We wash ground-mounted solar farms with poles and hoses, and our contractor customers keep asking for a machine. I'd like you to design a solar panel cleaning robot that one person runs by radio from the ground, with water from a hose. We'd build about 20 a year. The arrays are two portrait modules high, each 1559 x 1046 mm, so 3138 mm up the slope. The module frames are 46 mm deep, with gaps of up to 20 mm between modules, and their high edge is free of clamps. Most tilt about 25 degrees, some 50. It has to wash the full height of a 100 m row in 8 minutes.

Four people lift it from row to row, so 70 kg at most, and they must be able to set it down without losing its cleaning adjustment. In the van it gets a flat slot 4.1 m long, 1 m wide and 0.3 m high, in one piece. The hose end is G1/2 at up to 6 bar, and the tanker can spare 12 l/min. Electrics: 48 V, 770 W with every motor at its rating, an hour's running at that, IP65. It must stop by itself before it runs off the row and when the radio drops out, and there has to be a stop button on the machine too.

Aim for 12,000 euros each in parts and shop hours, with no more than 3,000 euros of dedicated tooling in total. We have the usual machine builder's shop for cutting, machining, welding and assembly, and suppliers for castings, forgings, sheet metal, mouldings, extrusions, printing, rubber, electronics and coatings.

## Design

**What the array asks for**

A 100 m row in 8 minutes is 12.5 m/min over a 3138 mm slope. I size for 60 kg, or 589 N. At 50 degrees, 451 N pulls downhill and only 378 N presses on wet glass. That grip case governs the design.

**Spanning the slope and staying on it**

1. **Full span.** A crawler with a 1 m brush would need 39 m/min before counting its turns. A frame across the whole slope makes one pass. It is 3460 mm long, lies up the slope and rolls along the row.

2. **Hang it from the high edge.** Tyres alone can't hold 451 N. Two 125 mm rollers bear on the modules' upper frame, 225 N each, from 11 to 35 mm below the glass. Each hangs on a 16 mm stainless rod that slides up for handling. The rod's weakest section is its lower 12 mm groove: 225 N x 45 mm / 170 mm³ = 60 MPa, where 303 yields at about 200. The groove's notch and fatigue have yet to be worked out before release.

3. **Two staggered brush lines.** One brush of 3.15 m on a 32 x 1.5 tube would sag about 11 mm under its own weight and start to whirl near 320 r/min, too close to its 300. Three short brushes in one line leave strips of 84 to 112 mm unwashed. Two lines of three, with joints at 1120 and 2340 mm on the left and 1250 and 2210 mm on the right, cover each other's gaps; the sleeves overlap by at least 13 mm at nominal positions. The longest core bows 0.3 mm under 17 N.

4. **Soft bristles.** I estimate 15 N/m from 0.15 mm nylon. With 5.87 m of brush on the glass, that lifts 88 N. Sprung support rollers lift 24 N, so 266 N stays on the driven tyres, about 133 N a bogie. At a friction of 0.5 a bogie pulls 66 N. A guide roller leaving a 20 mm gap needs 225 x 0.16 = 36 N. Bristles of 0.25 mm would push about 42 N/m and leave only 27 N of pull.

**Drives and structure**

5. **A driven bogie at each end.** One motor would need a 2.9 m shaft through two frame joints. Instead each bogie has a 100 W motor, a 60:1 gearhead and two belts to two 100 mm tyres. At 50 r/min that is 15.7 m/min. The rated 14 N m gives 280 N at the tyres, so grip is the limit. On level glass an axle carries about 120 N plus some 160 N of belt pull at slip, small for its two 6002 bearings, which bear over 2 kN each at rest.

6. **Brush drives.** A 17 N push at a friction of 0.5 and a 40 mm radius takes 0.34 N m; each motor gives 1.8 N m at 300 r/min. Motor, hood and roller form one cassette, so height changes don't alter belt tension. Two M6 jack screws a cassette set the height, 1 mm a turn.

7. **Welded tube frame.** The tyres fit between the brush lines with 10 mm to the bristles, which leads to a 500 mm frame. Rails are 20 x 20 x 1.5 tube in 6061. With 295 N at an end, each side rail takes 74 N over half of a 1 m panel: 37 N m / 637 mm³ = 58 MPa, plus about 11 MPa along the rail. The sum of 69 MPa stays below the 105 MPa or so that welded 6061 bears, but only at rest: jolts in carrying and fatigue at the welds must be added before the frame is released. Three bolted sections are easier to turn and repair than one 3.5 m weldment. Solid posts at the joints keep the bolts from crushing the tube.

8. **Parking without resetting.** Two feet turn down to 18 mm below the glass plane, 8 mm lower than the working bristles. With the lowered guide rods they carry the robot off the array.

**Water, power and stopping**

9. **Water.** Seven nozzles a brush at 0.25 l/min make 10.5 l/min from 42. A regulator drops the supply to 2 bar, and three manifolds feed the bars.

10. **Power.** Two 48 V, 10 Ah packs hold 960 Wh, or 1.25 hours at 770 W. One near each bogie keeps their weight off the middle of the frame. Each feeds its own box, one bogie and three brushes.

11. **Stopping.** At 50 degrees, 133 N of grip stops 60 kg from 0.262 m/s in 16 mm. On radio loss, the watchdogs' 0.15 s adds 39 mm. Optical sensors look down 124 mm ahead of the guide rollers, and ultrasonic ones 205 mm ahead of the lower axles. Range sensors on the guide rods watch the module edge and show skew. Watchdogs drop both contactors when radio frames stop. A wired stop station sits at the lower end.

**How the pieces are made at 20 a year**

The tooling limit rules out dies for castings, extrusions and injection mouldings. The tyre mould is the one dedicated form tool.

- Rails, rungs, struts, posts: stock tube and bar, sawn and drilled. Closed rungs and struts get vent holes.
- Hangers, gussets, pads, end plates, straps: laser-cut 5052, flat wherever possible.
- Hoods and battery trays: laser-cut and bent 5052, with plain bends.
- Bogie plates and cheeks: 6061 plate, cut and then milled for the bearing seats.
- Bogie pads: faced and reamed after welding, which removes weld distortion from the axles' alignment.
- Axles, stubs, guide rods: turned 303 stainless. Hubs: turned 6061, broached.
- Spray bars and brush cores: sawn 6063 tube.
- Boxes, guards, hand-held case: printed PA12.
- Tyres: EPDM moulded onto the hubs.
- Bought: motors, belts, bearings, brush sleeves, idle rollers, batteries, drivers, sensors, valves, fittings, connectors.

**Leads and tubes**

- Motor leads plug into the box end walls, with separate power and Hall leads for travel.
- Connectors are coded by kind, so a brush plug can't enter a travel socket.
- The link cable passes through the manifolds beside the 10 mm water main; 6 mm tubes branch to the brushes.
- Leads over the bogies are tied up under a rung, clear of the tyres.
- Range sensor leads have slack for 44 mm of rod travel.

**Putting it together, and taking it apart**

1. Weld the three frames bolted together in one jig; machine the bogie pads and dowel the joints.
2. Build the brush cassettes and bogies on the bench.
3. Fit jacks, manifolds, bogies, support arms, batteries and boxes to the sections.
4. Bolt the sections together; add splice plates, end plates and guide legs.
5. Lift the cassettes in from below, connect them and set their heights.

For a brush change, unplug the motor, pull the feed tube and take out four shoulder screws; the cassette drops out and the jacks keep their setting. For travel belts, the motor plate slides off its bearings.

**Check against the brief**

- Full slope: met along the row if the robot runs square. The brush lines are 340 mm apart, so 2 degrees of skew can use up 12 of the 13 mm of overlap; test how closely the steering holds it. The bristles pass the low edge by 7 mm and run beyond the high edge. Missed at the row's two ends: the upper edge sensors run 410 mm or more ahead of the robot's middle and the leading brushes' contact only 200 mm, so about 0.2 m stays unwashed there, and more at the gaps in the leading line. A question for the buyer: may a pole finish these strips? If not, the brushes, guide rollers and sensors need a new layout before release: the guide rollers, 295 mm from the middle, have to stay on the modules until the leading brushes reach the row's end, the gaps in the leading line have to be washed that far too, where the trailing line would still be 340 mm short, and the upper brushes and travel motor fill the room further in.
- 100 m in 8 minutes: met for travel, at 6.4 minutes. Cleaning at that speed is to be tested.
- 50 degrees and 20 mm gaps: to be tested; 66 N against 36 N plus drag, at an assumed friction. The upper bogie may have less than 66 N, since the rollers hold the robot below the glass and its weight acts above; work out its share from the measured centre of gravity.
- 70 kg: to be tested. 60 kg is an estimate; weigh the first one.
- Van slot: met without the guide rods' catches, at 3646 x 870 x 267 mm with the hose valve on, standing on its feet and lowered rods so that the brushes keep their setting. The catches will reach below the rods, so check the height again with them: 33 mm are left.
- Set down without resetting: met on level ground, with 8 mm under the bristles. Not shown on soft or uneven ground: try it there, and widen the feet if the bristles touch.
- Water: met, 10.5 of the tanker's 12 l/min through G1/2. Test the inlet at 6 bar.
- 48 V and 770 W for an hour: met by calculation, 1.25 hours.
- IP65: to be tested, mainly on the printed boxes.
- One person by radio: to be tested, once the control software is written.
- Stops at the row's end and on radio loss: to be tested. Stop button on the machine: met by the wired station.
- 20 a year: not shown. The processes suit small batches, but the shop hours have to be added up.
- 12,000 euros and 3,000 of tooling: not costed. Stock tube, flat laser parts and printed covers serve both; parts, hours, tyre mould and welding jig need prices before release.

Trade-offs I accept:

- On steep arrays the operator carries the hose, because the lower bogie has little grip to spare.
- There is no holding brake, since travel is level.
- The hand-held stop cuts its radio's supply and relies on the robot's watchdogs; only the station on the robot is wired into the stop loop.

One risk I don't accept: only its weight keeps the robot on the array, and a gust or a tug on the hose could unhook a roller and drop 60 kg on the operator. Holding it on against these is a need that the design misses. Before release, each guide rod needs a catch that reaches under the module frame, clear of the array's supports. Three things have to be worked out: how close to the high edge those supports come, which the buyer must tell; what pull a catch has to hold; and how it folds past the frame's edge and locks beneath. A fixed one won't do: under a 46 mm frame, the rod's 44 mm of travel leaves it at least 2 mm below the glass. The model doesn't have these catches yet, and it still has the present layout of brushes, guide rollers and sensors.

design.py (build123d, millimetres) builds the pieces and their assembly, and ends with product, the parts list, where each made piece names the folder of its shop programs. Part 1 of 4:

FILE: design.py
"""Solar panel cleaning robot: three welded sections that lie up the slope of an array and roll along its row.
The glass is z = 0, the row runs along x, the slope rises along y."""

import math

from build123d import *


# ---------------------------------------------------------------- frame
LENGTH, WIDTH, TOP, BOTTOM = 3460, 500, 165, 60
ARRAY = 3215  # the high edge; two portrait modules reach 3138 down from it, and the bristles 7 further
TUBE = 20
TUBE_WALL, TUBE_R = 1.5, 0.5
VENT_D, VENT_AT = 3, 12  # a tube that is welded shut breathes and drains here
JOINT = {-1: 1120, 1: 1250}  # from each end to the stepped joint, left and right
STEP_GAP = 3  # along a joint's step, room for the beads and the welds' error
JOINT_DOWEL = (6, 30)  # the sections are welded bolted together in one jig, and then dowelled
BAY = 205  # from each end to the first rung
MORE_RUNGS = [(0, -1, 912), (0, 1, 1005), (2, -1, 2600)]  # section, side, y
RAIL_X, UNDER, POST_FOOT = (WIDTH - TUBE) / 2, TOP - TUBE, BOTTOM + TUBE
RUNG, POST = WIDTH / 2 - 1.5 * TUBE, UNDER - POST_FOOT
LINK, PACKER = JOINT[1] - JOINT[-1] + 2 * TUBE, 55
POST_X = (95, RAIL_X)
BOLT_Z = (95, 130)
DOWEL_Z = sum(BOLT_Z) / 2
GUSSET, GUSSET_LAND, GUSSET_T = 28, 3, 3
END_T, END_WINDOW, END_WINDOW_X, MID_WINDOW, MID_WINDOW_X, WINDOW_Z = 3, 60, 180, 56, 25, 115
END_LEG_X, END_LEG_W, END_LEG_Z, END_LEG_R = 75, 30, 6, 14
BUFFER, BUFFER_Z = (40, 10, 20), 80  # one under each window
BUFFER_SCREW, BUFFER_THREAD = 12, 11
FOOT, FOOT_Z, FOOT_LOCK, FOOT_SCREW, FOOT_WASHER = (48, 20, 10), 30, 16, 12, (16, 8.4, 1.6)  # reach, width, thickness; turned down, it stands 8 below the working bristles
SPLICE, SPLICE_SCREW = (110, 3), 40
SIDE_SHEET_H, SIDE_SHEET_T = 50, 3
HANGER_T, HANGER_WINDOW = 4, (44, 37)
SCALE_X, SCALE_W, SCALE_PITCH, NOTCH = 48, 6, 5, (3, 1.5, 4)  # the brush's height is read here; a notch's width and depth, and the working height's depth
PAD, PAD_X = (80, 20, 6), 28  # carries a bogie plate or a manifold
PAD_DOWEL, PAD_DOWEL_X = (5, 16), 17
SHELF, SHELF_X, SHELF_HOLE = (100, 70, 4), -52, 22.5
CLEAR = {3: 3.4, 4: 4.5, 5: 5.5, 6: 6.6}  # clearance holes, ISO 273
SHOULDER_D, SHOULDER_THREAD, SHOULDER_HEAD = 8, 11, (13, 5.5)  # shoulder screws with an M6 thread, ISO 7379
LEAD_IN = 0.5
RIVET_NUT, THUMB_L = (7, 5, 12), 14  # outside, thread, length; the thumb screws' shank

# ---------------------------------------------------------------- brush cassettes
BRUSH_X, BRUSH_Z, BRUSH_D = 170, 52, 100
BRUSH_ROWS, BRUSH_LEAD, TUFT_PITCH, TUFT_ROOT, TUFT_TIP = 8, 900, 25, (4, 14), (14, 23)
BRISTLE = 0.15  # pressed 10 into the glass, a metre of brush lifts 15 N, and all six 88 N
SLEEVE_D, SLEEVE_END, CORE_D, CORE_WALL = 42, 9, 32, 1.5  # under its 17 N the longest core bows 0.3 and tilts its bearings by 3 minutes
SLEEVE_GROWTH = 4  # the sleeve is pinned at the driven end only, and stops so far short of the other
DROP, HEIGHTS = 12, (-22, 8)  # let down by DROP, the bristles press 10 into the glass; at the lowest, all else clears it by 8
SLIDE_X, SLIDE_Z, SLIDE_L, SLIDE_HOLE = 34, 76, (50, 16), 8.1  # two shoulder screws at the driven end and two at the idle end run in the hangers' slots
SLIDE_GAP, FLOAT = 0.5, (3.5, 1.5)  # behind and before the hangers: a cassette slides on its screws, and fits a bay that is welded 5 too short or too long
STANDOFF, STANDOFF_D, STANDOFF_SPIGOT, STANDOFF_PRESS = 30, 16, (14, 8), 0.05
NUT_BAR, NUT_BAR_DIP = (14, 12), 6
JACK_D, JACK_PITCH, JACK_L, JACK_HOLE, JACK_WASHER = 6, 1, 70, 6.4, (12, 6.4, 1.6)
GUARD_R, GUARD_T, GUARD_TOP, GUARD_PLAY, GUARD_EAR = 20, 2, 22, 0.5, (28, 35, 3)  # the ears' place and thickness
CHEEK_T, CHEEK_BOSS, CHEEK_EAR, CHEEK_SIDE, CHEEK_HEAD = 10, 22, 11, (18, 52), 31
HOOD_W, HOOD_Z, HOOD_T, HOOD_R, HOOD_GAP = 110, 58, 1.2, 2, 0.5  # inside sizes, from the brush's axis
HOOD_SCREW_Z, HOOD_THREAD = (26, 44), 12
BAR, BAR_WALL, BAR_X, BAR_Z, BAR_SHORT, CAP_T = 16, 3, 42, 47.5, 12, 3
CLIPS, CLIP_NUT_D, CLIP_NUT_H = 6, 12, 14
CLIP_W, CLIP_T, CLIP_MOUTH, CLIP_STUD = 10, 2, 12, 8
CLIP_RUN = 5  # the clips are set on the bar by hand, so their studs pass slots in the hood, under the nuts' flanges
NOZZLES, NOZZLE_TILT, NOZZLE_L, NOZZLE_THREAD, NOZZLE_PITCH = 7, 14, 8, 4, 0.75
KINDS = {  # side, length of its frame, distance between the spray bar's clips, feed from the middle
    "left": (-1, JOINT[-1], 165, 165),
    "right": (1, JOINT[1], 165, 330),
    "long": (-1, LENGTH - 2 * JOINT[-1], 165, 0),
    "short": (1, LENGTH - 2 * JOINT[1], 140, 0),
}
ELBOW_Z, ELBOW_LEG, ELBOW_NECK = 17, 28, (8, 4)
BRUSH_BEARING = (12, 28, 8, 17.1)  # 6001: bore, outside, width, inner ring
BEARING_FIT, SLIP, LIP = 0.01, 0.03, 2  # k5 journals, slip fits, the lip behind an outer ring
SEATS = {"N7": (-0.02, 0), "H7": (0.01, 0.3), "G7": (0.02, 1)}  # pressed, sliding, floating: on the diameter and on the depth
STUB_TIP, STUB_NECK, STUB_COLLAR, STUB_PLUG, STUB_PLAY, STUB_HOLLOW = 4, (16, 3), 2, 24, 0.15, (25, 23)
PIN_D, PIN_AT, PIN_L, FLAT, FLAT_L = 4, 8, (40, 32), 1, 10  # the driven and the idle end's pin
MOTOR_Z, MOTOR_D, GEARHEAD_L, CAN_L, GLAND_AT, GLAND_OUT = 90, 56, 32, 90, 12, 12
MOTOR_PCD, MOTOR_PILOT, GEARHEAD_THREAD, TENSION = 40, 28, 10, 3
BELT_PITCH, BELT_BACK, BELT_TOOTH, PITCH_LINE = 5, 1.7, 1.5, 0.57  # HTD 5M
BRUSH_TEETH, BRUSH_BELT, PULLEY_HUB = 20, 9, (24, 8)

# ---------------------------------------------------------------- bogies and idle rollers
BOGIE_Y = (120, 3052)
WHEEL_X, WHEEL_D, TYRE_W, TYRE_T, TREADS, TREAD = 60, 100, 40, 8, 24, 3
WHEEL_Z, TRAVEL_Z = WHEEL_D / 2, 75
PLATE_T, PLATE_BOSS, PLATE_THREAD, PLATE_TOP = 12, 24, 13, UNDER - PAD[2]
WHEEL_BEARING = (15, 32, 9, 20.4)  # 6002
SHAFT_D, COLLAR_D, KEY, KEY_L, KEY_DEPTH = 16, 20, 5, 50, 3  # DIN 6885
HUB_RIM, HUB_WEB, HUB_BOSS = 5, 12, (30, 6)
TRAVEL_TEETH, TRAVEL_BELT, SPACER_D, RING_L, WHEEL_GAP = 24, 15, 26, 3, 4
TRAVEL_D, TRAVEL_GEARHEAD, TRAVEL_CAN, TRAVEL_FLANGE, TRAVEL_PCD, TRAVEL_PILOT = 62, 60, 90, (80, 8), 94, 50
TRAVEL_SHIFT, NUT_POCKET, HALL_GLAND_AT = 8, (8.3, 9.5, 6), 28  # the motor slides in slots to tension both belts; width, run and depth of the nuts' pockets
COVER_R, COVER_GAP, COVER_END, COVER_SCREW, COVER_BOSS = 23, 2, 3, (48, 38), 10  # the guard over the travel belts
KEY_SEAT, KEYWAY, KEYWAY_TOP = KEY - 0.02, KEY + 0.05, SHAFT_D / 2 + 2.3  # P9 in the shaft, D10 in the hub
PULLEY_W = TRAVEL_BELT + 4
TYRE_Y = PLATE_T + WHEEL_GAP
BELT_Y = TYRE_Y + TYRE_W + HUB_BOSS[1]
BOGIE_L = BELT_Y + 2 * PULLEY_W + RING_L + PLATE_T
ROLLER_D, ROLLER_W, ROLLER_HUB, ROLLER_X = 70, 22, (14, 25), 185
PIVOT_Z, PIVOT_L, PIVOT_BUSH, PIVOT_PRESS = 45, 10, (10, 9.5, 15, 1), 0.06  # the bush's seat, length, flange and its thickness, and its oversize
SWING, SWING_T, SWING_W, FORK = 7, 8, 20, (23, 30, 32, 48)  # degrees each way; the fork's reach inward and outward, its throat and top
PEG_D, PEG_L, PEG_NECK, PEG_GROOVE, HORN_PEG, HANGER_PEG_X = 5, 20, 2.5, (3.2, 1.6), (23, 42), 220
SPRING_WIRE, SPRING_D, SPRING_COILS, SPRING_FREE = 0.9, 9, 40, 51  # 0.27 N/mm, 12 N as fitted: each support roller lifts 6 N

# ---------------------------------------------------------------- guide legs and edge sensors
GUIDE_TOP, GUIDE_FOOT = 225, 48
ARM_W, ARM_ROOT, ARM_T, ARM_END = 44, 30, 12, ARRAY - 35
ARM_HOLES, ARM_PITCH, BUSH_BOLT_X = 11, 15, 262  # the guide bush moves up the arm for a longer array
GUIDE_X, GUIDE_D = 295, 125
GUIDE_Z, GUIDE_W, GUIDE_HUB, GUIDE_BORE, HOOK = 21, 24, (18, 30), 12, 44  # let down by HOOK, a roller runs on the middle of the module's frame, 11 to 35 below the glass
ROD_D, ROD_PLAY, ROD_COLLAR, ROD_GROOVE, ROD_THREAD = 16, 0.05, 20, (12, 5.4), 13
BUSH, BUSH_WALL = (60, 45, 30), 11
RANGER, RANGER_X, RANGER_SCREW, RANGER_THREAD = (20, 34, 24), 115, 11, 6  # a range sensor runs so far ahead of each roller
CARRIER, CARRIER_BOSS, CLOCK_PIN, CLOCK_AT, CLOCK_HOLE = (14, 8), 24, (8, 70), (10, 15), 8.1  # its arm, and the pin that keeps that from turning
PLUNGER_PIN, PLUNGER_STROKE, PLUNGER_THREAD, PLUNGER_HEX, PLUNGER_KNOB = 5, 5, (10, 1, 10), (12, 5), (21, 17)
FEELER, FEELER_Y, FEELER_SCREWS = (205, 20, 8), ARRAY - 20, (16, 36)
EYE, EYE_SCREW, EYE_HOLE = (32, 18, 11), 11, 10
SONAR_X, SONAR_Y, SONAR_Z, SONAR_HEAD, SONAR_THREAD, TAB_T = 265, 245, 118, (24, 20), (18, 1), 4

# ---------------------------------------------------------------- electrics
BATTERY_X, BATTERY_Y, BATTERY_Z, BATTERY_L, BATTERY_CAPS = 75, (260, 2630), 125, 410, (48, 54)
PACK = [(55, 0), (55, 44), (43, 64), (28, 68), (24, 80)]  # half of its section
PACK_GROOVE = (1.5, 35, 66)  # radius and place of a groove along each shoulder
DOCK, DOCK_SCREWS, SPIGOT, BATTERY_LEAD, LEAD_HOLE = (60, 10), (80, 205, 330), (90, 8, 40), (-20, 25), 22
TRAY_T, TRAY_R, TRAY_W, TRAY_WALL, TRAY_LIP = 2, 2, 126, 37, 16
BOX_X, BOX_Y, BOX_Z = -112, (402, 2882), 127
BOX, BOX_WALL, BOX_R, RIM, RIM_H, LID_T = (180, 220, 67), 3, 10, 10, 10, 3
GASKET_W, GASKET_T, GASKET_SQUEEZE = 4, 3, 1  # closed-cell foam
LID_SCREWS = [(x, y) for x in (-95.5, 95.5) for y in (-95, 0, 95)] + [(0, -115.5), (0, 115.5)]  # outside the gasket
STRAP_Y, STRAP_T, EAR_X, EAR = 138, 5, 70, (24, 7)
PORTS = [(x, wall) for wall in (-1, 1) for x in (-65, -39, -13, 13, 39, 65)]  # wall -1 looks to the frame's end
PORT_Z, PORT_THREAD, PLUG_FROM, PLUG_L, SOCKET_TAIL = 17, 9, 5, 31, 12
CODES = {  # neck, coupling thread, angles of the keys, kind: no plug enters the socket of another
    "battery": (20, 16, (0,), "M16 power, 2-pole, 60 V 30 A"),
    "travel": (16, 12, (0, 90), "M12 L-coded, 4-pole, 63 V 16 A"),
    "brush": (16, 12, (0, 180), "M12 T-coded, 4-pole, 63 V 12 A"),
    "hall": (16, 12, (0, 30), "M12 A-coded, 8-pole, 30 V 2 A"),
    "sensor": (16, 12, (0, 60), "M12 A-coded, 4-pole, 60 V 4 A"),
    "right edge": (16, 8, (0, 180), "M8 A-coded, 3-pole, 60 V 3 A"),
    "left range": (16, 8, (0, 90), "M8 A-coded, 4-pole, 30 V 3 A"),
    "right range": (16, 8, (0, 135), "M8 B-coded, 5-pole, 30 V 3 A"),
    "link": (16, 12, (0, 120), "M12 X-coded, 8-pole, 60 V 0.5 A"),
    "output": (16, 12, (0, 150), "M12 C-coded, 3-pole, 250 V 4 A"),
    "stop": (16, 12, (0, 45), "M12 D-coded, 4-pole, 60 V 4 A"),
}
USES = (  # what each port of the lower and of the upper box takes
    ("left edge", "stop", "right edge", "brush 1", "brush 2", "valve", "lamp", "brush 3", "link", "battery", "travel", "hall"),
    ("hall", "travel", "brush 2", "brush 1", "right edge", "left edge", None, "brush 3", "link", "battery", "left range", "right range"),
)
SEAL_CORD, SEAL_GROOVE, SEAL_FLANGE, BREATHER_AT = 1.5, (2.1, 1.15), (7, 2.5), (80, 30)  # each neck's O-ring, its groove, and the flange over the neck
SINK_T, SINK_AT, SINK_WINDOW, SINK_RIM = 2.5, (-40, -18), (70, 112, 3), (7, 5)  # an aluminium plate closes a window in the floor
SINK_BLOCK, SINK_PLAY = 6, 1  # the drivers stand on a block in that window
SINK_SCREWS = [(x, y) for x in (-83.5, 3.5) for y in (-70, -18, 34)] + [(80, -85), (80, 85)]  # into blind bosses outside its gasket
STOP_Y, STOP_Z, STOP_TAB_T = 95, 105, 5  # the robot's own stop station, on the operator's side
STATION, STATION_FLOOR, STATION_SCREWS = (50, 40, 25), 5, [(-19, -14), (19, 14)]
PANEL_PLAY = 0.4  # round a neck that a lock nut holds
BOSS_D, BOSS_Z, PILOT, EAR_T, UNIT_EAR = 8, 10, 2.3, 3, 9
UNITS = {  # centre and size of what is screwed to the box's heat plate and floor
    "Travel driver": ((-40, -43), (50, 58, 24)),
    "Brush driver": ((-40, 13), (50, 48, 22)),
    "Contactor": ((-61, 56), (28, 28, 28)),
    "Fuse holder": ((-17, 56), (18, 16, 20)),
}
BOARD, BOARD_AT, BOARD_T, BOARD_EDGE, BOARD_HOLE = (80, 120), (44, 0), 1.6, 5, 3.2
HEADERS = {  # x, y, turn on the control board
    "left edge": (-18, -52, 0), "right edge": (-2, -52, 0), "valve": (14, -52, 0),
    "left range": (-18, -36, 0), "right range": (-2, -36, 0),
    "lamp": (-22, 52, 0), "link": (-4, 52, 0), "supply": (16, 52, 0),
    "travel": (-33, -30, 90), "brush": (-33, -5, 90), "coil": (-33, 20, 90), "stop": (-33, 39, 90),
}
TIE, TIE_X = (4.8, 1.2, 5.2), (45, 130)  # width, thickness, room under the rung
LAMP_Y, LAMP_D, LAMP_BASE, LAMP_H = 980, 56, 14, 62
LENS_FOOT = [(44, 0), (44, -3), (48, -3), (48, -6), (0, -6)]  # its bayonet in the base

# ---------------------------------------------------------------- water
INLET_X, INLET_Z, INLET_L, HOSE_VALVE_L, LEVER_AT, HOSE_D = -44, 131, 64, 102, 80, 16
G_HALF = (20.96, 1.814)  # G1/2, ISO 228
VALVE_AT, VALVE, COIL, VALVE_SCREW, VALVE_OUT = (58, 76, 104), (50, 44, 26), (56, 52, 35), 16, 14
PORT_L, MAIN_D, FEED_D = 16, 10, 6
WATER_BORE, BALL_D, STEM_D = 8, 14, 6
REGULATOR_Y, REGULATOR, BOWL, GAUGE = 735, (40, 46, 45), (54, 120), (44, 12)
WATER_Z, MAIN_X = 111, 24
MANIFOLD_Y, MANIFOLD, MANIFOLD_R, WAY_Z, WAY_D = (1060, 1620, 2450), (80, 42, 24), 3, 128, 16

# ---------------------------------------------------------------- hand-held control box
REMOTE_AT, REMOTE, REMOTE_R, REMOTE_RIM, FACE_T = (-620, 40, 20), (170, 105, 42), 14, 9, 3  # x, y and turn on the glass
BUTTONS, STOP_AT, LED_AT = [(-29, 18), (-29, -18), (52, 20)], (52, -15), (14, -24)
PILLARS, RIB = (132, 66), (2.5, 10)
RADIO, RADIO_AT, CELLS, CELLS_AT = (60, 70), (-28, 0), (58, 33, 12), (24, 0)
AA, CELL_PITCH, CELL_Z = (14.3, 50.3), 15.5, 9  # IEC LR6
RADIO_HEADERS = {"keys": (8, 29, 0), "stop": (12, -29, 0), "cells": (25, 0, 90), "lamp": (-2, -29, 0)}

ON_FLOOR = (Align.CENTER, Align.CENTER, Align.MIN)
HANGING = (Align.CENTER, Align.CENTER, Align.MAX)
PX, NX, PY, NY, PZ, NZ = (1, 0, 0), (-1, 0, 0), (0, 1, 0), (0, -1, 0), (0, 0, 1), (0, 0, -1)


def facing(way, x=0, y=0, z=0):
    """A place whose z points that way; where z lies level, its y points up."""
    return Location(Plane((x, y, z), x_dir=PX if way[2] else (-way[1], way[0], 0), z_dir=way))


def corners(w, h, edge=0):
    return [(x * (w / 2 - edge), y * (h / 2 - edge)) for x in (-1, 1) for y in (-1, 1)]


def on_circle(pcd):
    return corners(pcd / math.sqrt(2), pcd / math.sqrt(2))


def turned(*outline):
    """A solid of revolution about z through (diameter, z) points."""
    with BuildPart() as part:
        with BuildSketch(Plane.XZ):
            Polygon(*[(d / 2, z) for d, z in outline], align=None)
        revolve(axis=Axis.Z)
    return part.part


def hexagon(across_flats, z0, z1):
    with BuildPart() as part:
        with BuildSketch(Plane.XY.offset(z0)):
            RegularPolygon(across_flats / 2, 6, major_radius=False)
        extrude(amount=z1 - z0)
    return part.part


# ================================================================ frame
JACK_Y = TUBE - SLIDE_GAP - NUT_BAR[1] / 2  # from a section's end


def make_tube(length, nuts=(), vents=(), jacks=()):
    """Square tube along z; nuts: where its top wall takes a rivet nut; vents: where its bottom wall is drilled; jacks: where a jack screw passes."""
    with BuildPart() as tube:
        with BuildSketch():
            RectangleRounded(TUBE, TUBE, TUBE_R)
            Rectangle(TUBE - 2 * TUBE_WALL, TUBE - 2 * TUBE_WALL, mode=Mode.SUBTRACT)
        extrude(amount=length)
        for side, d, places in ((1, RIVET_NUT[0], nuts), (-1, VENT_D, vents)):
            for z in places:
                with Locations(facing((0, side, 0), 0, side * TUBE / 2, z)):
                    Hole(d / 2, 2 * TUBE_WALL)
        for z in jacks:
            with Locations(facing(PY, JACK_Y - TUBE / 2, TUBE / 2, z)):
                Hole(JACK_HOLE / 2)
    return tube.part


def strap_places(box, start):
    return [BOX_Y[box] + y - start for y in (-STRAP_Y, STRAP_Y)]


TUBES = {  # length, rivet nuts, vents, jack screws
    "Left rail": (JOINT[-1], (SPLICE_SCREW,), (), ()),
    "Right foot rail": (JOINT[1], (SPLICE_SCREW,), (), ()),
    "Long foot rail": (KINDS["long"][1], (SPLICE_SCREW, KINDS["long"][1] - SPLICE_SCREW), (), ()),
    "Short foot rail": (KINDS["short"][1], (SPLICE_SCREW, KINDS["short"][1] - SPLICE_SCREW), (), ()),
    "Right rail": (JOINT[1], (), (), ()),
    "Long rail": (KINDS["long"][1], (), (), ()),
    "Short rail": (KINDS["short"][1], (), (), ()),
    "Lower box rail": (JOINT[-1], strap_places(0, 0), (), ()),
    "Lower centre rail": (JOINT[1], strap_places(0, 0), (), ()),
    "Upper box rail": (JOINT[-1], strap_places(1, LENGTH - JOINT[-1]), (), ()),
    "Upper centre rail": (JOINT[1], strap_places(1, LENGTH - JOINT[1]), (), ()),
    "Rung": (RUNG, (), (VENT_AT, RUNG - VENT_AT), ()),
    "End rung": (RUNG, (), (), (BRUSH_X - TUBE / 2,)),
    "Step rung": (RUNG - STEP_GAP, (), (), (BRUSH_X - TUBE / 2 - STEP_GAP,)),
    "Link": (LINK, (), (), ()),
    "Strut": (POST, (), (VENT_AT, POST - VENT_AT), ()),
}
DOWEL_SLIP = JOINT_DOWEL[0] + 0.2


def make_post(hole, dowel):
    """Solid, so that the joint bolts don't crush it."""
    with BuildPart() as post:
        Box(TUBE, TUBE, POST, align=ON_FLOOR)
        with Locations(*[facing(PY, 0, TUBE / 2, z - POST_FOOT) for z in BOLT_Z]):
            Hole(hole / 2)
        with Locations(facing(PY, 0, TUBE / 2, DOWEL_Z - POST_FOOT)):
            Hole(dowel / 2)
    return post.part


def make_packer():
    """Welded between a link and the middle section's centre rail, so that the link clears the next section's."""
    with BuildPart() as packer:
        Box(PACKER, TUBE, STEP_GAP, align=ON_FLOOR)
    return packer.part


SLOT_Z, SLOT_L, SLOT_W = BRUSH_Z + SLIDE_Z + sum(HEIGHTS) / 2, HEIGHTS[1] - HEIGHTS[0] + SHOULDER_D, SHOULDER_D + 0.3  # its ends stop the shoulder screws
HANGER_PIVOT, HANGER_PEG = (POST_X[0] - BRUSH_X, PIVOT_Z - POST_FOOT), (HANGER_PEG_X - BRUSH_X, PIVOT_Z + HORN_PEG[1] - POST_FOOT)


def height_scale():
    """A window on each of the nut bar's tips, with a row of notches; the deep notch is a new brush's working height."""
    marks = range(HEIGHTS[0], HEIGHTS[1] + 1, SCALE_PITCH)
    with BuildSketch() as scale:
        with Locations((SCALE_X, SLOT_Z - POST_FOOT)):
            RectangleRounded(SCALE_W, SLOT_L, 2)
        for z in marks:
            with Locations((SCALE_X + SCALE_W / 2, BRUSH_Z + SLIDE_Z + z - POST_FOOT)):
                Polygon((0, -NOTCH[0] / 2), (NOTCH[2 if z == -DROP else 1], 0), (0, NOTCH[0] / 2), align=None)
        mirror(about=Plane.YZ)
    return scale.sketch


def make_hanger(leg):
    """A cassette slides in its slots. At a joint, its leg carries a support roller's arm, and a peg the arm's spring."""
    inner, outer = POST_X[0] - TUBE / 2 - BRUSH_X, WIDTH / 2 - BRUSH_X
    with BuildPart() as hanger:
        with BuildSketch():
            with Locations((inner, 0)):
                Rectangle(outer - inner, POST, align=(Align.MIN, Align.MIN))
            if leg:
                Polygon((inner, 0), (inner, HANGER_PIVOT[1]), (inner + TUBE, HANGER_PIVOT[1]), (inner + 2 * TUBE, 0), align=None)
                with Locations(HANGER_PIVOT):
                    Circle(TUBE / 2)
                    Circle(6 / 2, mode=Mode.SUBTRACT)
                with Locations(HANGER_PEG):
                    Circle(PEG_D / 2, mode=Mode.SUBTRACT)
            with Locations((0, SLOT_Z - POST_FOOT)):
                RectangleRounded(*HANGER_WINDOW, 8, mode=Mode.SUBTRACT)
                with GridLocations(2 * SLIDE_X, 0, 2, 1):
                    SlotOverall(SLOT_L, SLOT_W, rotation=90, mode=Mode.SUBTRACT)
            add(height_scale(), mode=Mode.SUBTRACT)
            with Locations(*[(x - BRUSH_X, z - POST_FOOT) for x in POST_X for z in (*BOLT_Z, DOWEL_Z)]):
                Circle(CLEAR[6] / 2, mode=Mode.SUBTRACT)
        extrude(amount=HANGER_T)
    return hanger.part


def make_gusset():
    with BuildPart() as gusset:
        with BuildSketch():
            Rectangle(GUSSET, GUSSET, align=(Align.MIN, Align.MIN))
            with Locations((GUSSET, GUSSET)):
                Circle(GUSSET - GUSSET_LAND, mode=Mode.SUBTRACT)
        extrude(amount=GUSSET_T)
    return gusset.part


def make_pad(dowel):
    """With the dowel's hole it carries a bogie plate: such pads are faced, drilled and reamed after welding, in line with the frame."""
    with BuildPart() as pad:
        with BuildSketch():
            RectangleRounded(*PAD[:2], 3)
            with Locations((-PAD_X, 0), (PAD_X, 0)):
                Circle(CLEAR[5] / 2, mode=Mode.SUBTRACT)
            if dowel:
                with Locations((PAD_DOWEL_X, 0)):
                    Circle((PAD_DOWEL[0] + SLIP) / 2, mode=Mode.SUBTRACT)
        extrude(amount=PAD[2])
    return pad.part


def make_shelf():
    """Its hole takes the M22 neck of the beacon or of the regulator."""
    with BuildPart() as shelf:
        with BuildSketch():
            with Locations((TUBE / 2 - SHELF[0] / 2 - SHELF_X, 0)):
                RectangleRounded(*SHELF[:2], 6)
            Circle(SHELF_HOLE / 2, mode=Mode.SUBTRACT)
        extrude(amount=SHELF[2])
    return shelf.part


def make_valve_shelf():
    half = POST_X[0] - TUBE / 2 - VALVE_AT[0]
    with BuildPart() as shelf:
        with BuildSketch() as outline:
            with Locations((0, -VALVE_AT[1])):
                Rectangle(2 * half, VALVE_AT[1] + VALVE[1] / 2, align=(Align.CENTER, Align.MIN))
            fillet(outline.vertices().group_by(Axis.Y)[-1], 5)
            with Locations((-VALVE_SCREW, 0), (VALVE_SCREW, 0)):
                Circle(CLEAR[4] / 2, mode=Mode.SUBTRACT)
        extrude(amount=SHELF[2])
    return shelf.part


TRAY_X = BATTERY_X - TUBE / 2  # the battery's middle, from the tray's wall


def make_battery_tray():
    with BuildPart() as tray:
        with BuildSketch(Plane.XZ) as section:
            Polygon((0, 0), (TRAY_W, 0), (TRAY_W, TRAY_LIP), (TRAY_W - TRAY_T, TRAY_LIP), (TRAY_W - TRAY_T, TRAY_T), (TRAY_T, TRAY_T), (TRAY_T, TRAY_WALL), (0, TRAY_WALL), align=None)
            fillet(section.vertices().group_by(Axis.Y)[1], TRAY_R)
            fillet(section.vertices().group_by(Axis.Y)[0], TRAY_R + TRAY_T)
        extrude(amount=-BATTERY_L)
        with Locations(*[(TRAY_X, y, TRAY_T) for y in DOCK_SCREWS]):
            Hole(CLEAR[5] / 2)
        with Locations((TRAY_X + BATTERY_LEAD[0], BATTERY_LEAD[1], TRAY_T)):
            Hole(LEAD_HOLE / 2)
    return tray.part


def make_sensor_tab():
    half = SONAR_X - WIDTH / 2
    with BuildPart() as tab:
        with BuildSketch():
            Rectangle(2 * half, SONAR_Y - BAY + TUBE / 2, align=(Align.CENTER, Align.MAX))
            Circle(half)
            Circle((SONAR_THREAD[0] + PANEL_PLAY) / 2, mode=Mode.SUBTRACT)  # for M18 x 1
        extrude(amount=TAB_T)
    return tab.part


SIDE_SHEET_L = BAY - TUBE / 2 - TUBE - HANGER_T
SIDE_SHEET_Y = TUBE + HANGER_T + SIDE_SHEET_L / 2
STOP_TAB_HOLES = [(SIDE_SHEET_Y - STOP_Y + x, STOP_Z - POST_FOOT + y) for x, y in STATION_SCREWS]


def make_side_sheet():
    """Closes the side of the lowest bay, from the hanger to the strut."""
    with BuildPart() as sheet:
        Box(SIDE_SHEET_L, SIDE_SHEET_H, SIDE_SHEET_T, align=(Align.CENTER, Align.MIN, Align.MIN))
    return sheet.part


def make_stop_tab():
    """Closes the bay's other side, and is thick enough to be tapped for the stop station."""
    with BuildPart() as tab:
        with BuildSketch():
            Rectangle(SIDE_SHEET_L, SIDE_SHEET_H, align=(Align.CENTER, Align.MIN))
            with Locations(*STOP_TAB_HOLES):
                Circle(4 / 2, mode=Mode.SUBTRACT)
        extrude(amount=STOP_TAB_T)
    return tab.part


def make_splice_plate():
    """Ties two sections' lower rails together across a joint."""
    with BuildPart() as plate:
        with BuildSketch():
            RectangleRounded(SPLICE[0], TUBE, 3)
            with GridLocations(2 * SPLICE_SCREW, 0, 2, 1):
                SlotCenterToCenter(2, CLEAR[5], mode=Mode.SUBTRACT)
        extrude(amount=SPLICE[1])
    return plate.part


BUFFER_XS = (-END_WINDOW_X, MID_WINDOW_X, END_WINDOW_X)


def make_buffer():
    """Takes the knocks on the frame's end; it is screwed on from behind the end plate."""
    with BuildPart() as buffer:
        Box(*BUFFER, align=ON_FLOOR)
        with Locations(facing(NZ, -BUFFER_SCREW), facing(NZ, BUFFER_SCREW)):
            Hole(4 / 2, BUFFER_THREAD)
            Hole(3.3 / 2, BUFFER_THREAD + 3)
    return buffer.part


FOOT_PIVOTS = [(s * END_LEG_X, FOOT_Z - BOTTOM) for s in (-1, 1)]


def make_end_plate():
    """Closes an end of the frame; its outer windows open on the nut bars, and its two legs end just above the glass. At the low end they carry the parking feet."""
    with BuildPart() as plate:
        with BuildSketch() as outline:
            with Locations((0, (TOP - BOTTOM) / 2)):
                RectangleRounded(WIDTH, TOP - BOTTOM, 2)
            with GridLocations(2 * END_LEG_X, 0, 2, 1):
                RectangleRounded(END_LEG_W, 2 * (BOTTOM - END_LEG_Z), 6)
            fillet([v for v in outline.vertices() if abs(v.Y) < 0.01 and abs(v.X) < END_LEG_X + END_LEG_W], END_LEG_R)
            with Locations((-END_WINDOW_X, WINDOW_Z - BOTTOM), (END_WINDOW_X, WINDOW_Z - BOTTOM)):
                Circle(END_WINDOW / 2, mode=Mode.SUBTRACT)
            with Locations((MID_WINDOW_X, WINDOW_Z - BOTTOM)):
                Circle(MID_WINDOW / 2, mode=Mode.SUBTRACT)
            with Locations((INLET_X, INLET_Z - BOTTOM)):
                Circle(16.5 / 2, mode=Mode.SUBTRACT)
            with Locations(*[(s * x, z - BOTTOM) for s in (-1, 1) for x in POST_X for z in BOLT_Z]):
                Circle(CLEAR[6] / 2, mode=Mode.SUBTRACT)
            with Locations(*[(x, BUFFER_Z - BOTTOM) for x in BUFFER_XS]), GridLocations(2 * BUFFER_SCREW, 0, 2, 1):
                Circle(CLEAR[4] / 2, mode=Mode.SUBTRACT)
            with Locations(*FOOT_PIVOTS):
                Circle(6 / 2, mode=Mode.SUBTRACT)
                with GridLocations(0, 2 * FOOT_LOCK, 1, 2):
                    Circle((PLUNGER_PIN + 0.3) / 2, mode=Mode.SUBTRACT)
        extrude(amount=END_T)
    return plate.part


def make_foot():
    """A plunger locks it up or down behind its leg. Off the array the robot stands on two feet and its two lowered guide rods, and the brushes keep their setting."""
    reach, width, t = FOOT
    with BuildPart() as foot:
        with BuildSketch():
            SlotCenterPoint((0, (reach - width / 2) / 2), (0, 0), width)
            Circle(SLIDE_HOLE / 2, mode=Mode.SUBTRACT)
            with Locations((0, FOOT_LOCK)):
                Circle(PLUNGER_THREAD[0] / 2, mode=Mode.SUBTRACT)
        extrude(amount=t)
    return foot.part


# ================================================================ brush cassette
def span(kind):
    """A cassette's length: between the two hangers, less its play."""
    return round(KINDS[kind][1] - 2 * (TUBE + HANGER_T) - sum(FLOAT))


def hood_length(kind):
    return span(kind) - STANDOFF


def bar_length(kind):
    return hood_length(kind) - 2 * (CHEEK_T + BAR_SHORT)


STUB_STEP = STUB_NECK[1] + STUB_COLLAR
CORE_FROM = STANDOFF + CHEEK_T + STUB_STEP


def core_length(kind):
    return span(kind) - CORE_FROM - CHEEK_T - STUB_STEP


def clip_places(kind):
    return [(k - (CLIPS - 1) / 2) * KINDS[kind][2] for k in range(CLIPS)]


def nozzle_places(kind):
    return [(k - (NOZZLES - 1) / 2) * (core_length(kind) // NOZZLES) for k in range(NOZZLES)]


def spray_way(kind):
    """Down, and a little outward."""
    return KINDS[kind][0] * math.sin(math.radians(NOZZLE_TILT)), 0, -math.cos(math.radians(NOZZLE_TILT))


def nozzle_seats(kind):
    return [Location((0, y, 0), (0, KINDS[kind][0] * (180 - NOZZLE_TILT), 0)) * Pos(0, 0, BAR / 2) for y in nozzle_places(kind)]


def hood_openings(kind):
    """Slots for the clips' studs, and a hole for the feed elbow's neck, which places the bar lengthwise."""
    side, _, _, feed = KINDS[kind]
    with BuildSketch() as openings:
        with Locations(*[(side * BAR_X, y) for y in clip_places(kind)]):
            SlotCenterToCenter(CLIP_RUN, CLEAR[6], rotation=90)
        with Locations((side * BAR_X, feed)):
            Circle((ELBOW_NECK[0] + 0.5) / 2)
    return openings.sketch


def make_hood(kind):
    """A channel over the brush; the tabs at its ends are screwed to the cheeks."""
    length, half = hood_length(kind), HOOD_W / 2
    with BuildPart() as hood:
        with BuildSketch(Plane.XZ) as section:
            with Locations((0, CHEEK_SIDE[0])):
                Rectangle(HOOD_W + 2 * HOOD_T, HOOD_Z + HOOD_T - CHEEK_SIDE[0], align=(Align.CENTER, Align.MIN))
                fillet(section.vertices().group_by(Axis.Y)[-1], HOOD_R + HOOD_T)
            with Locations((0, HOOD_Z)):
                RectangleRounded(HOOD_W, HOOD_Z, HOOD_R, align=(Align.CENTER, Align.MAX), mode=Mode.SUBTRACT)
        extrude(amount=length / 2, both=True)
        with Locations((0, -length / 2, CHEEK_SIDE[1]), (0, length / 2, CHEEK_SIDE[1])):
            Box(2 * HOOD_W, 2 * (CHEEK_T + HOOD_GAP), HOOD_Z, align=ON_FLOOR, mode=Mode.SUBTRACT)
        with Locations(*[facing(PX, half, s * (length - CHEEK_T) / 2, z) for s in (-1, 1) for z in HOOD_SCREW_Z]):
            Cylinder(CLEAR[4] / 2, 3 * HOOD_W, mode=Mode.SUBTRACT)
        with BuildSketch(Plane.XY.offset(HOOD_Z + HOOD_T)):
            add(hood_openings(kind))
        extrude(amount=-2 * HOOD_T, mode=Mode.SUBTRACT)
    return hood.part


def make_spray_bar(kind):
    """Hangs in clips under the hood. The nozzles and the feed elbow have taper threads, which seal in one wall wherever they are aimed."""
    with BuildPart() as bar:
        with BuildSketch(Plane.XZ):
            Circle(BAR / 2)
            Circle(BAR / 2 - BAR_WALL, mode=Mode.SUBTRACT)
        extrude(amount=bar_length(kind) / 2, both=True)
        with Locations(*nozzle_seats(kind), Pos(0, KINDS[kind][3], BAR / 2)):
            Cylinder(6 / 2, 2 * BAR_WALL + 3, mode=Mode.SUBTRACT)
    return bar.part


def make_bar_cap():
    with BuildPart() as cap:
        Cylinder(BAR / 2, CAP_T, align=ON_FLOOR)
    return cap.part


def make_bar_clip():
    """Bought: a pipe clip with an M6 stud; the origin is the pipe's axis."""
    top = HOOD_Z - BAR_Z
    with BuildPart() as clip:
        with BuildSketch(Plane.XZ):
            Circle(BAR / 2 + CLIP_T)
            Rectangle(CLIP_MOUTH, top, align=(Align.CENTER, Align.MIN))
            Circle(BAR / 2, mode=Mode.SUBTRACT)
            Rectangle(CLIP_MOUTH, BAR, align=(Align.CENTER, Align.MAX), mode=Mode.SUBTRACT)
        extrude(amount=CLIP_W / 2, both=True)
        with Locations((0, 0, top)):
            Cylinder(6 / 2, CLIP_STUD, align=ON_FLOOR)
    return clip.part


def make_clip_nut():
    """Bought: a flanged cap nut."""
    with BuildPart() as nut:
        add(turned((0, 0), (CLIP_NUT_D, 0), (CLIP_NUT_D, 3), (9, 3), (9, CLIP_NUT_H - 2), (6, CLIP_NUT_H), (0, CLIP_NUT_H)))
        add(hexagon(10, 3, 9))
        Cylinder(6 / 2, CLIP_STUD + 1, align=ON_FLOOR, mode=Mode.SUBTRACT)
    return nut.part


def cheek_outline(motor):
    half, ear = HOOD_W / 2, SLIDE_X + CHEEK_EAR
    side = [(CHEEK_BOSS, 0), (half, CHEEK_SIDE[0]), (half, CHEEK_SIDE[1]), (half - 4, HOOD_Z), (ear, HOOD_Z + 4), (ear, SLIDE_Z + CHEEK_EAR)]
    with BuildSketch() as outline:
        Polygon(*side, *[(-x, y) for x, y in side[::-1]], align=None)
        Circle(CHEEK_BOSS)
        if motor:
            with Locations((0, MOTOR_Z)):
                Circle(CHEEK_HEAD)
                SlotCenterToCenter(TENSION, MOTOR_PILOT + 0.5, rotation=90, mode=Mode.SUBTRACT)
                with Locations(*on_circle(MOTOR_PCD)):
                    SlotCenterToCenter(TENSION, CLEAR[4], rotation=90, mode=Mode.SUBTRACT)
        else:
            with Locations((0, SLIDE_Z + CHEEK_EAR)):
                RectangleRounded(2 * (SLIDE_X - CHEEK_EAR), 2 * (SLIDE_Z + CHEEK_EAR - HOOD_Z), CHEEK_EAR, mode=Mode.SUBTRACT)
    return outline.sketch


def seat(bearing, fit):
    """Its diameter and depth."""
    return bearing[1] + SEATS[fit][0], bearing[2] + SEATS[fit][1]


GUARD_SCREWS = [(s * GUARD_EAR[0], GUARD_EAR[1]) for s in (-1, 1)]


def make_cheek(motor):
    """Closes one end of the hood and seats a 6001 bearing. The driven one carries the motor in slots; in the other, the bearing floats."""
    outside, (seat_d, depth) = BRUSH_BEARING[1], seat(BRUSH_BEARING, "N7" if motor else "G7")
    with BuildPart() as cheek:
        extrude(cheek_outline(motor), amount=CHEEK_T, dir=PZ)
        with Locations((0, 0, CHEEK_T)):
            CounterBoreHole(outside / 2 - LIP, seat_d / 2, depth)
            CounterSinkHole(outside / 2 - LIP, outside / 2 + LEAD_IN, counter_sink_angle=90)
        with Locations((-SLIDE_X, SLIDE_Z, CHEEK_T), (SLIDE_X, SLIDE_Z, CHEEK_T)):
            Hole((STANDOFF_SPIGOT[0] if motor else SLIDE_HOLE) / 2)
        if motor:
            with Locations(*[(x, y, CHEEK_T) for x, y in GUARD_SCREWS]):
                Hole(4 / 2)
        with Locations(*[facing((s, 0, 0), s * HOOD_W / 2, z, CHEEK_T / 2) for s in (-1, 1) for z in HOOD_SCREW_Z]):
            Hole(4 / 2, HOOD_THREAD)
            Hole(3.3 / 2, HOOD_THREAD + 3)
    return cheek.part


def make_nut_bar():
    """Stays behind its hanger, on a jack screw. Two shoulder screws, put in from the bay, hang one end of a cassette on it; its tips show in the hanger's scales."""
    h, t = NUT_BAR
    knees = [(h, -NUT_BAR_DIP), (SLIDE_X - h / 2, 0), (SLIDE_X + h / 2, 0)]
    half = [*[(x, y - h / 2) for x, y in knees], (SCALE_X + 2, -0.5), (SCALE_X + 2, 0.5), *[(x, y + h / 2) for x, y in knees[::-1]]]
    with BuildPart() as bar:
        with BuildSketch():
            Polygon(*half, *[(-x, y) for x, y in half[::-1]], align=None)
            with GridLocations(2 * SLIDE_X, 0, 2, 1):
                Circle(6 / 2, mode=Mode.SUBTRACT)
        extrude(amount=t)
        with Locations(facing(PY, 0, -NUT_BAR_DIP, t / 2)):
            Cylinder(JACK_D / 2, 2 * h, mode=Mode.SUBTRACT)
    return bar.part


def standoff_outline():
    """From the spigot's end, as (diameter, z); z = 0 bears on the cheek."""
    spigot, length = STANDOFF_SPIGOT[0] + STANDOFF_PRESS, STANDOFF_SPIGOT[1]
    return [(spigot - 2 * LEAD_IN, -length), (spigot, LEAD_IN - length), (spigot, 0), (STANDOFF_D, 0), (STANDOFF_D, STANDOFF)]


def make_standoff():
    """Pressed into the driven cheek; it reaches past the belt, and slides on a shoulder screw."""
    with BuildPart() as standoff:
        add(turned((0, -STANDOFF_SPIGOT[1]), *standoff_outline(), (0, STANDOFF)))
        Hole(SLIDE_HOLE / 2)
    return standoff.part


def guard_outline(grow=0):
    with BuildSketch() as outline:
        Circle(GUARD_R + grow)
        Rectangle(2 * (GUARD_R + grow), MOTOR_Z + GUARD_TOP + grow, align=(Align.CENTER, Align.MIN))
        fillet(outline.vertices().group_by(Axis.Y)[-1], 6 + grow)
    return outline.sketch


def make_belt_guard():
    """A cup over the belt and both pulleys, screwed to the cheek; it drains by a hole at its lowest point."""
    depth = STANDOFF - GUARD_PLAY
    with BuildPart() as guard:
        with BuildSketch():
            with Locations((0, GUARD_EAR[1])):
                SlotCenterToCenter(2 * GUARD_EAR[0], 12)
            with Locations(*GUARD_SCREWS):
                Circle(CLEAR[4] / 2, mode=Mode.SUBTRACT)
        extrude(amount=GUARD_EAR[2])
        extrude(guard_outline(GUARD_T), amount=depth, dir=PZ)
        extrude(guard_outline(), amount=depth - GUARD_T, dir=PZ, mode=Mode.SUBTRACT)
        with Locations(facing(NY, 0, -GUARD_R - GUARD_T, depth - 3 * GUARD_T)):
            Hole(4 / 2, 2 * GUARD_T)
    return guard.part


def stub_outline(driven):
    """From the plug's end to the tip, as (diameter, z); z = 0 is the bearing's shoulder."""
    bore, _, width, _ = BRUSH_BEARING
    journal, plug, end = bore + BEARING_FIT, CORE_D - 2 * CORE_WALL - STUB_PLAY, -STUB_STEP - STUB_PLUG
    steps = [(plug - 1, end), (plug, end + 1), (plug, -STUB_STEP), (CORE_D, -STUB_STEP), (CORE_D, -STUB_NECK[1]), (STUB_NECK[0], -STUB_NECK[1]), (STUB_NECK[0], 0), (journal, 0)]
    if not driven:
        return steps + [(journal, width), (journal - 1, width + LEAD_IN)]
    tip = STANDOFF + CHEEK_T - STUB_TIP
    return steps + [(journal, width + 1), (bore - SLIP, width + 1.5), (bore - SLIP, tip - LEAD_IN), (bore - SLIP - 1, tip)]


SET_SCREW_AT = BRUSH_BELT + 3 + PULLEY_HUB[1] / 2  # from the pulley's outer face


def make_stub(driven):
    """Its hollow plug is bedded in the core with retaining compound, and pinned."""
    outline = stub_outline(driven)
    with BuildPart() as stub:
        add(turned((0, outline[0][1]), *outline, (0, outline[-1][1])))
        with Locations(facing(NZ, z=outline[0][1])):
            Hole(STUB_HOLLOW[0] / 2, STUB_HOLLOW[1])
        with Locations(facing(PY, 0, 0, -STUB_STEP - PIN_AT)):
            Cylinder(PIN_D / 2, CORE_D, mode=Mode.SUBTRACT)
        if driven:
            with Locations(facing(PY, 0, BRUSH_BEARING[0] / 2 - FLAT, outline[-1][1] - SET_SCREW_AT)):
                Box(CORE_D, FLAT_L, CORE_D, align=ON_FLOOR, mode=Mode.SUBTRACT)
    return stub.part


def make_core(kind):
    length = core_length(kind)
    with BuildPart() as core:
        with BuildSketch():
            Circle(CORE_D / 2)
            Circle(CORE_D / 2 - CORE_WALL, mode=Mode.SUBTRACT)
        extrude(amount=length)
        with Locations(facing(PY, 0, 0, PIN_AT), facing(PY, 0, 0, length - PIN_AT)):
            Cylinder(PIN_D / 2, 2 * CORE_D, mode=Mode.SUBTRACT)
    return core.part


def make_brush(kind):
    """Bought: a polypropylene sleeve, which takes up no water, with helical rows of nylon tufts right to its ends."""
    length = core_length(kind) - SLEEVE_GROWTH
    pitches = round((length - 2 * SLEEVE_END) / TUFT_PITCH)
    places = [SLEEVE_END + k * (length - 2 * SLEEVE_END) / pitches for k in range(pitches + 1)]
    root, tip = SLEEVE_D / 2 - 1, math.sqrt(BRUSH_D**2 - TUFT_TIP[0] ** 2) / 2
    spread = [(a - b) / 2 for a, b in zip(TUFT_TIP, TUFT_ROOT)]
    with BuildPart() as tuft:
        with Locations((0, (root + tip) / 2)):
            Wedge(TUFT_ROOT[0], tip - root, TUFT_ROOT[1], *[-s for s in spread], *[a - s for a, s in zip(TUFT_TIP, spread)])
    with BuildPart() as brush:
        add(make_ring(SLEEVE_D, CORE_D + 0.2, length))
        with Locations(facing(PY, 0, 0, PIN_AT)):
            Cylinder(PIN_D / 2, 2 * SLEEVE_D, mode=Mode.SUBTRACT)
        with Locations(*[Location((0, 0, z), 360 * (z - places[0]) / BRUSH_LEAD) for z in places]), PolarLocations(0, BRUSH_ROWS, 180 / BRUSH_ROWS):
            add(tuft.part)
    return brush.part

def make_nozzle():
    """Bought; its slit lies along the spray bar."""
    with BuildPart() as nozzle:
        add(turned(*shank(6, NOZZLE_THREAD), (6, NOZZLE_L - 1), (4, NOZZLE_L), (0, NOZZLE_L)))
        add(hexagon(7, 0, NOZZLE_L / 2))
        Hole(0.8 / 2)
        with Locations((0, 0, NOZZLE_L)):
            Box(0.8, BAR, 2, mode=Mode.SUBTRACT)
    return nozzle.part


def make_feed_elbow():
    """Bought, with a swivelling leg; its neck passes the hood, and keeps the spray bar from turning or sliding."""
    d, neck = ELBOW_NECK
    with BuildPart() as elbow:
        add(turned(*shank(6, NOZZLE_THREAD), (d, 0), (d, neck), (12, neck), (12, ELBOW_Z + 6), (10, ELBOW_Z + 8), (0, ELBOW_Z + 8)))
        add(facing(PX, 0, 0, ELBOW_Z) * turned((0, 0), (11, 0), (11, ELBOW_LEG - 4), (8, ELBOW_LEG - 4), (8, ELBOW_LEG - 2), (11, ELBOW_LEG - 2), (11, ELBOW_LEG), (0, ELBOW_LEG)))
        with Locations((0, 0, ELBOW_Z + 3)):
            Hole(3.5 / 2, ELBOW_Z + 3 + NOZZLE_THREAD)
        with Locations(facing(PX, ELBOW_LEG, 0, ELBOW_Z)):
            Hole(3 / 2, ELBOW_LEG)
    return elbow.part


def gearhead(d, length, pilot, shaft):
    """Its mounting face is z = 0, and the shaft points to +z."""
    return turned((shaft + 0.2, 2), (pilot, 2), (pilot, 0), (d - 2, 0), (d, -1), (d, -length), (0, -length), (0, -12), (shaft + 0.2, -12))


def make_brush_gearhead():
    """Bought, with four M4 holes in its face."""
    with BuildPart() as head:
        add(gearhead(MOTOR_D, GEARHEAD_L, MOTOR_PILOT, BRUSH_BEARING[0]))
        with Locations(*on_circle(MOTOR_PCD)):
            Hole(4 / 2, GEARHEAD_THREAD)
    return head.part


def make_motor_can(d, start, length, glands):
    """Bought, with its cable glands toward +x."""
    end = -start - length
    with BuildPart() as can:
        add(turned((0, -start), (d, -start), (d, end + 22), (d - 2, end + 22), (d - 2, end + 21), (d, end + 21), (d, end + 3), (d - 6, end), (0, end)))
        with Locations(*[facing(PX, 0, 0, end + at) for at in glands]):
            add(hexagon(12, d / 2 - 3, d / 2 + GLAND_OUT))
    return can.part


def make_brush_shaft():
    d, tip = BRUSH_BEARING[0], STANDOFF + CHEEK_T - STUB_TIP
    with BuildPart() as shaft:
        add(turned((0, -11.9), (d - SLIP, -11.9), (d - SLIP, tip - LEAD_IN), (d - 1, tip), (0, tip)))
        with Locations(facing(PY, 0, d / 2 - FLAT, tip - SET_SCREW_AT)):
            Box(d, FLAT_L, d, align=ON_FLOOR, mode=Mode.SUBTRACT)
    return shaft.part


def pulley_d(teeth):
    return round(teeth * BELT_PITCH / math.pi - 2 * PITCH_LINE, 2)


def keyed_bore():
    """A 16 H7 bore with its DIN 6885 keyway toward +y."""
    with BuildSketch() as bore:
        Circle(SHAFT_D / 2)
        Rectangle(KEYWAY, KEYWAY_TOP, align=(Align.CENTER, Align.MIN))
    return bore.sketch


def make_pulley(teeth, width, keyed, flanged=True):
    """Bought, HTD 5M: keyed, or with a hub and set screw."""
    d = pulley_d(teeth)
    with BuildPart() as pulley:
        with BuildSketch():
            Circle(d / 2)
            with PolarLocations(d / 2 - 0.55, teeth):
                Circle(BELT_TOOTH + 0.1, mode=Mode.SUBTRACT)
        extrude(amount=width)
        if flanged:
            with Locations((0, 0, 0), (0, 0, width - 1)):
                Cylinder(d / 2 + 2.5, 1, align=ON_FLOOR)
        if keyed:
            extrude(keyed_bore(), amount=width, dir=PZ, mode=Mode.SUBTRACT)
        else:
            with Locations((0, 0, width)):
                Cylinder(PULLEY_HUB[0] / 2, PULLEY_HUB[1], align=ON_FLOOR)
            Hole(BRUSH_BEARING[0] / 2)
            with Locations(facing(PY, 0, PULLEY_HUB[0] / 2, SET_SCREW_AT)):
                Hole(4 / 2, PULLEY_HUB[0] / 2)
    return pulley.part


def make_belt(teeth, centres, width):
    """Bought; it runs from the origin along +y."""
    d = pulley_d(teeth)
    with BuildPart() as belt:
        with BuildSketch():
            SlotCenterPoint((0, centres / 2), (0, 0), d + 2 * BELT_BACK)
            SlotCenterPoint((0, centres / 2), (0, 0), d, mode=Mode.SUBTRACT)
            with Locations((0, centres / 2)), GridLocations(d - 1, BELT_PITCH, 2, int(centres / BELT_PITCH) - 4):
                Circle(BELT_TOOTH)
        extrude(amount=width)
    return belt.part


# ================================================================ bogie and rollers
def plate_outline(motor):
    top, foot = PLATE_TOP - WHEEL_Z, -PLATE_BOSS
    side = [(WHEEL_X, foot), (WHEEL_X + PLATE_BOSS, 0), (WHEEL_X + PLATE_BOSS, PLATE_BOSS / 2), (PAD[0] / 2, top - 10), (PAD[0] / 2, top)]
    with BuildSketch() as outline:
        Polygon(*side, *[(-x, y) for x, y in side[::-1]], align=None)
        with Locations((-WHEEL_X, 0), (WHEEL_X, 0)):
            Circle(PLATE_BOSS)
        with Locations((0, TRAVEL_Z - WHEEL_Z)):
            if motor:
                SlotCenterToCenter(TRAVEL_SHIFT, TRAVEL_PILOT + 1, rotation=90, mode=Mode.SUBTRACT)  # the motor's pulley passes through it
                with Locations(*on_circle(TRAVEL_PCD)):
                    SlotCenterToCenter(TRAVEL_SHIFT, CLEAR[5], rotation=90, mode=Mode.SUBTRACT)
            else:
                RectangleRounded(TRAVEL_D, TRAVEL_D + 12, 16, mode=Mode.SUBTRACT)
    return outline.sketch


FLANGE_SLOTS = [(x, TRAVEL_Z - WHEEL_Z + y) for x, y in on_circle(TRAVEL_PCD)]
COVER_SCREWS = [(s * COVER_SCREW[0], COVER_SCREW[1]) for s in (-1, 1)]
DOWEL_DEPTH = PAD_DOWEL[1] - PAD[2] + 3


def make_bogie_plate(motor):
    """Seats two 6002 bearings; the origin lies between the axles. Its top edge is milled square, and a dowel sets it on its pad. The motor's plate slides off its bearings, for a change of belts."""
    outside, (seat_d, depth) = WHEEL_BEARING[1], seat(WHEEL_BEARING, "H7" if motor else "N7")
    with BuildPart() as plate:
        extrude(plate_outline(motor), amount=PLATE_T, dir=PZ)
        with Locations((-WHEEL_X, 0, PLATE_T), (WHEEL_X, 0, PLATE_T)):
            CounterBoreHole(outside / 2 - LIP, seat_d / 2, depth)
            CounterSinkHole(outside / 2 - LIP, outside / 2 + LEAD_IN, counter_sink_angle=90)
        with Locations(*[facing(PY, x, PLATE_TOP - WHEEL_Z, PLATE_T / 2) for x in (-PAD_X, PAD_X)]):
            Hole(5 / 2, PLATE_THREAD)
            Hole(4.2 / 2, PLATE_THREAD + 3)
        with Locations(facing(PY, PAD_DOWEL_X, PLATE_TOP - WHEEL_Z, PLATE_T / 2)):
            Hole(PAD_DOWEL[0] / 2, DOWEL_DEPTH)
        if motor:
            with BuildSketch(Plane.XY.offset(PLATE_T)):
                with Locations(*FLANGE_SLOTS):
                    SlotCenterToCenter(NUT_POCKET[1], NUT_POCKET[0], rotation=90)
            extrude(amount=-NUT_POCKET[2], mode=Mode.SUBTRACT)
            with Locations(*[(x, y, PLATE_T) for x, y in COVER_SCREWS]):
                Hole(4 / 2)
    return plate.part


def cover_outline(grow=0):
    r, top = COVER_R + grow, TRAVEL_Z - WHEEL_Z + TRAVEL_SHIFT / 2
    with BuildSketch() as outline:
        Polygon((WHEEL_X, -2 * WHEEL_Z), (WHEEL_X, 0), (0, top), (-WHEEL_X, 0), (-WHEEL_X, -2 * WHEEL_Z), align=None)
        offset(amount=r)
        with Locations((0, -PLATE_BOSS)):
            Rectangle(WIDTH, WIDTH, align=(Align.CENTER, Align.MAX), mode=Mode.SUBTRACT)
    return outline.sketch


def make_travel_guard():
    """Drops over both belts and their pulleys, and is screwed to the motor plate; it is open only toward the glass."""
    depth = BOGIE_L - PLATE_T - TYRE_Y - TYRE_W - COVER_GAP
    with BuildPart() as guard:
        with Locations(*COVER_SCREWS):
            Cylinder(COVER_BOSS / 2, 1.5 * COVER_BOSS, align=ON_FLOOR)
            Cylinder(2.8 / 2, COVER_BOSS, align=ON_FLOOR, mode=Mode.SUBTRACT)
        extrude(cover_outline(GUARD_T), amount=depth, dir=PZ)
        extrude(cover_outline(), amount=depth - COVER_END, dir=PZ, mode=Mode.SUBTRACT)
        with BuildSketch():
            for x, y, d in ((-WHEEL_X, 0, HUB_BOSS[0]), (WHEEL_X, 0, HUB_BOSS[0]), (0, TRAVEL_Z - WHEEL_Z + TRAVEL_SHIFT / 2, COLLAR_D)):
                SlotCenterPoint((x, -PLATE_BOSS), (x, y), d + 2 * COVER_GAP)
        extrude(amount=depth, mode=Mode.SUBTRACT)
    return guard.part


HUB_Y = TYRE_Y + TYRE_W - HUB_WEB
KEY_Y = HUB_Y + 1 + KEY_L / 2


def axle_outline():
    """As (diameter, z); z is measured as along the bogie."""
    bore, _, width, _ = WHEEL_BEARING
    journal, body, far = bore + BEARING_FIT, SHAFT_D - SLIP, BOGIE_L - PLATE_T
    return [(journal - 1, PLATE_T - width - LEAD_IN), (journal, PLATE_T - width), (journal, PLATE_T), (COLLAR_D, PLATE_T), (COLLAR_D, HUB_Y), (body, HUB_Y),
            (body, far), (journal, far), (journal, far + width), (journal - 1, far + width + LEAD_IN)]


def make_axle():
    outline = axle_outline()
    with BuildPart() as axle:
        add(turned((0, outline[0][1]), *outline, (0, outline[-1][1])))
        with BuildSketch(Plane(facing(PY, 0, SHAFT_D / 2 - KEY_DEPTH, KEY_Y))):
            SlotOverall(KEY_L, KEY_SEAT, rotation=90)
        extrude(amount=KEY, mode=Mode.SUBTRACT)
    return axle.part


def make_key():
    with BuildPart() as key:
        with BuildSketch():
            SlotOverall(KEY_L, KEY, rotation=90)
        extrude(amount=KEY)
    return key.part


RIM_D = WHEEL_D - 2 * TYRE_T
CUP_D = RIM_D - 2 * HUB_RIM


def make_hub():
    """Its web is closed, so that it takes no finger past the belt guard."""
    with BuildPart() as hub:
        add(turned((0, TYRE_W - HUB_WEB), (CUP_D, TYRE_W - HUB_WEB), (CUP_D, 0), (RIM_D, 0), (RIM_D, TYRE_W), (HUB_BOSS[0], TYRE_W), (HUB_BOSS[0], TYRE_W + HUB_BOSS[1]), (0, TYRE_W + HUB_BOSS[1])))
        extrude(keyed_bore(), amount=2 * TYRE_W, dir=PZ, mode=Mode.SUBTRACT)
    return hub.part


def make_tyre():
    """Vulcanised onto the hub; cross grooves drain the water."""
    with BuildPart() as tyre:
        with BuildSketch():
            Circle(WHEEL_D / 2)
            Circle(RIM_D / 2, mode=Mode.SUBTRACT)
            with PolarLocations(WHEEL_D / 2, TREADS, start_angle=180 / TREADS):
                Circle(TREAD / 2, mode=Mode.SUBTRACT)
        extrude(amount=TYRE_W)
    return tyre.part


AXLE_RING = (COLLAR_D, SHAFT_D + 0.1, RING_L - 0.1)  # outside, bore, length


def make_ring(outside, bore, length):
    with BuildPart() as ring:
        with BuildSketch():
            Circle(outside / 2)
            Circle(bore / 2, mode=Mode.SUBTRACT)
        extrude(amount=length)
    return ring.part


def make_axle_spacer():
    """Fills the lane of the other axle's belt; its keyway passes over the key."""
    with BuildPart() as spacer:
        Cylinder(SPACER_D / 2, PULLEY_W, align=ON_FLOOR)
        extrude(keyed_bore(), amount=PULLEY_W, dir=PZ, mode=Mode.SUBTRACT)
    return spacer.part


def make_travel_gearhead():
    """Bought, with a square flange that is screwed on from behind."""
    side, t = TRAVEL_FLANGE
    with BuildPart() as head:
        with BuildSketch():
            RectangleRounded(side, side, 5)
            Circle(TRAVEL_PILOT / 2 - 1, mode=Mode.SUBTRACT)
            with Locations(*on_circle(TRAVEL_PCD)):
                Circle(CLEAR[6] / 2, mode=Mode.SUBTRACT)
        extrude(amount=-t)
        add(gearhead(TRAVEL_D, TRAVEL_GEARHEAD, TRAVEL_PILOT, COLLAR_D))
    return head.part


TRAVEL_SHAFT_TIP = BOGIE_L - BELT_Y - 0.5


def make_travel_shaft():
    """The gearhead's output, with its key and the tapped centre for the end screw."""
    shoulder = PLATE_T + RING_L
    with BuildPart() as shaft:
        add(turned((0, -11.9), (COLLAR_D, -11.9), (COLLAR_D, shoulder), (SHAFT_D - SLIP, shoulder), (SHAFT_D - SLIP, TRAVEL_SHAFT_TIP), (5, TRAVEL_SHAFT_TIP), (5, TRAVEL_SHAFT_TIP - 14), (0, TRAVEL_SHAFT_TIP - 14)))
        with BuildSketch(Plane(facing(PY, 0, SHAFT_D / 2 - KEY_DEPTH, shoulder + PULLEY_W))):
            SlotOverall(2 * PULLEY_W - 6, KEY, rotation=90)
        extrude(amount=KEY)
    return shaft.part
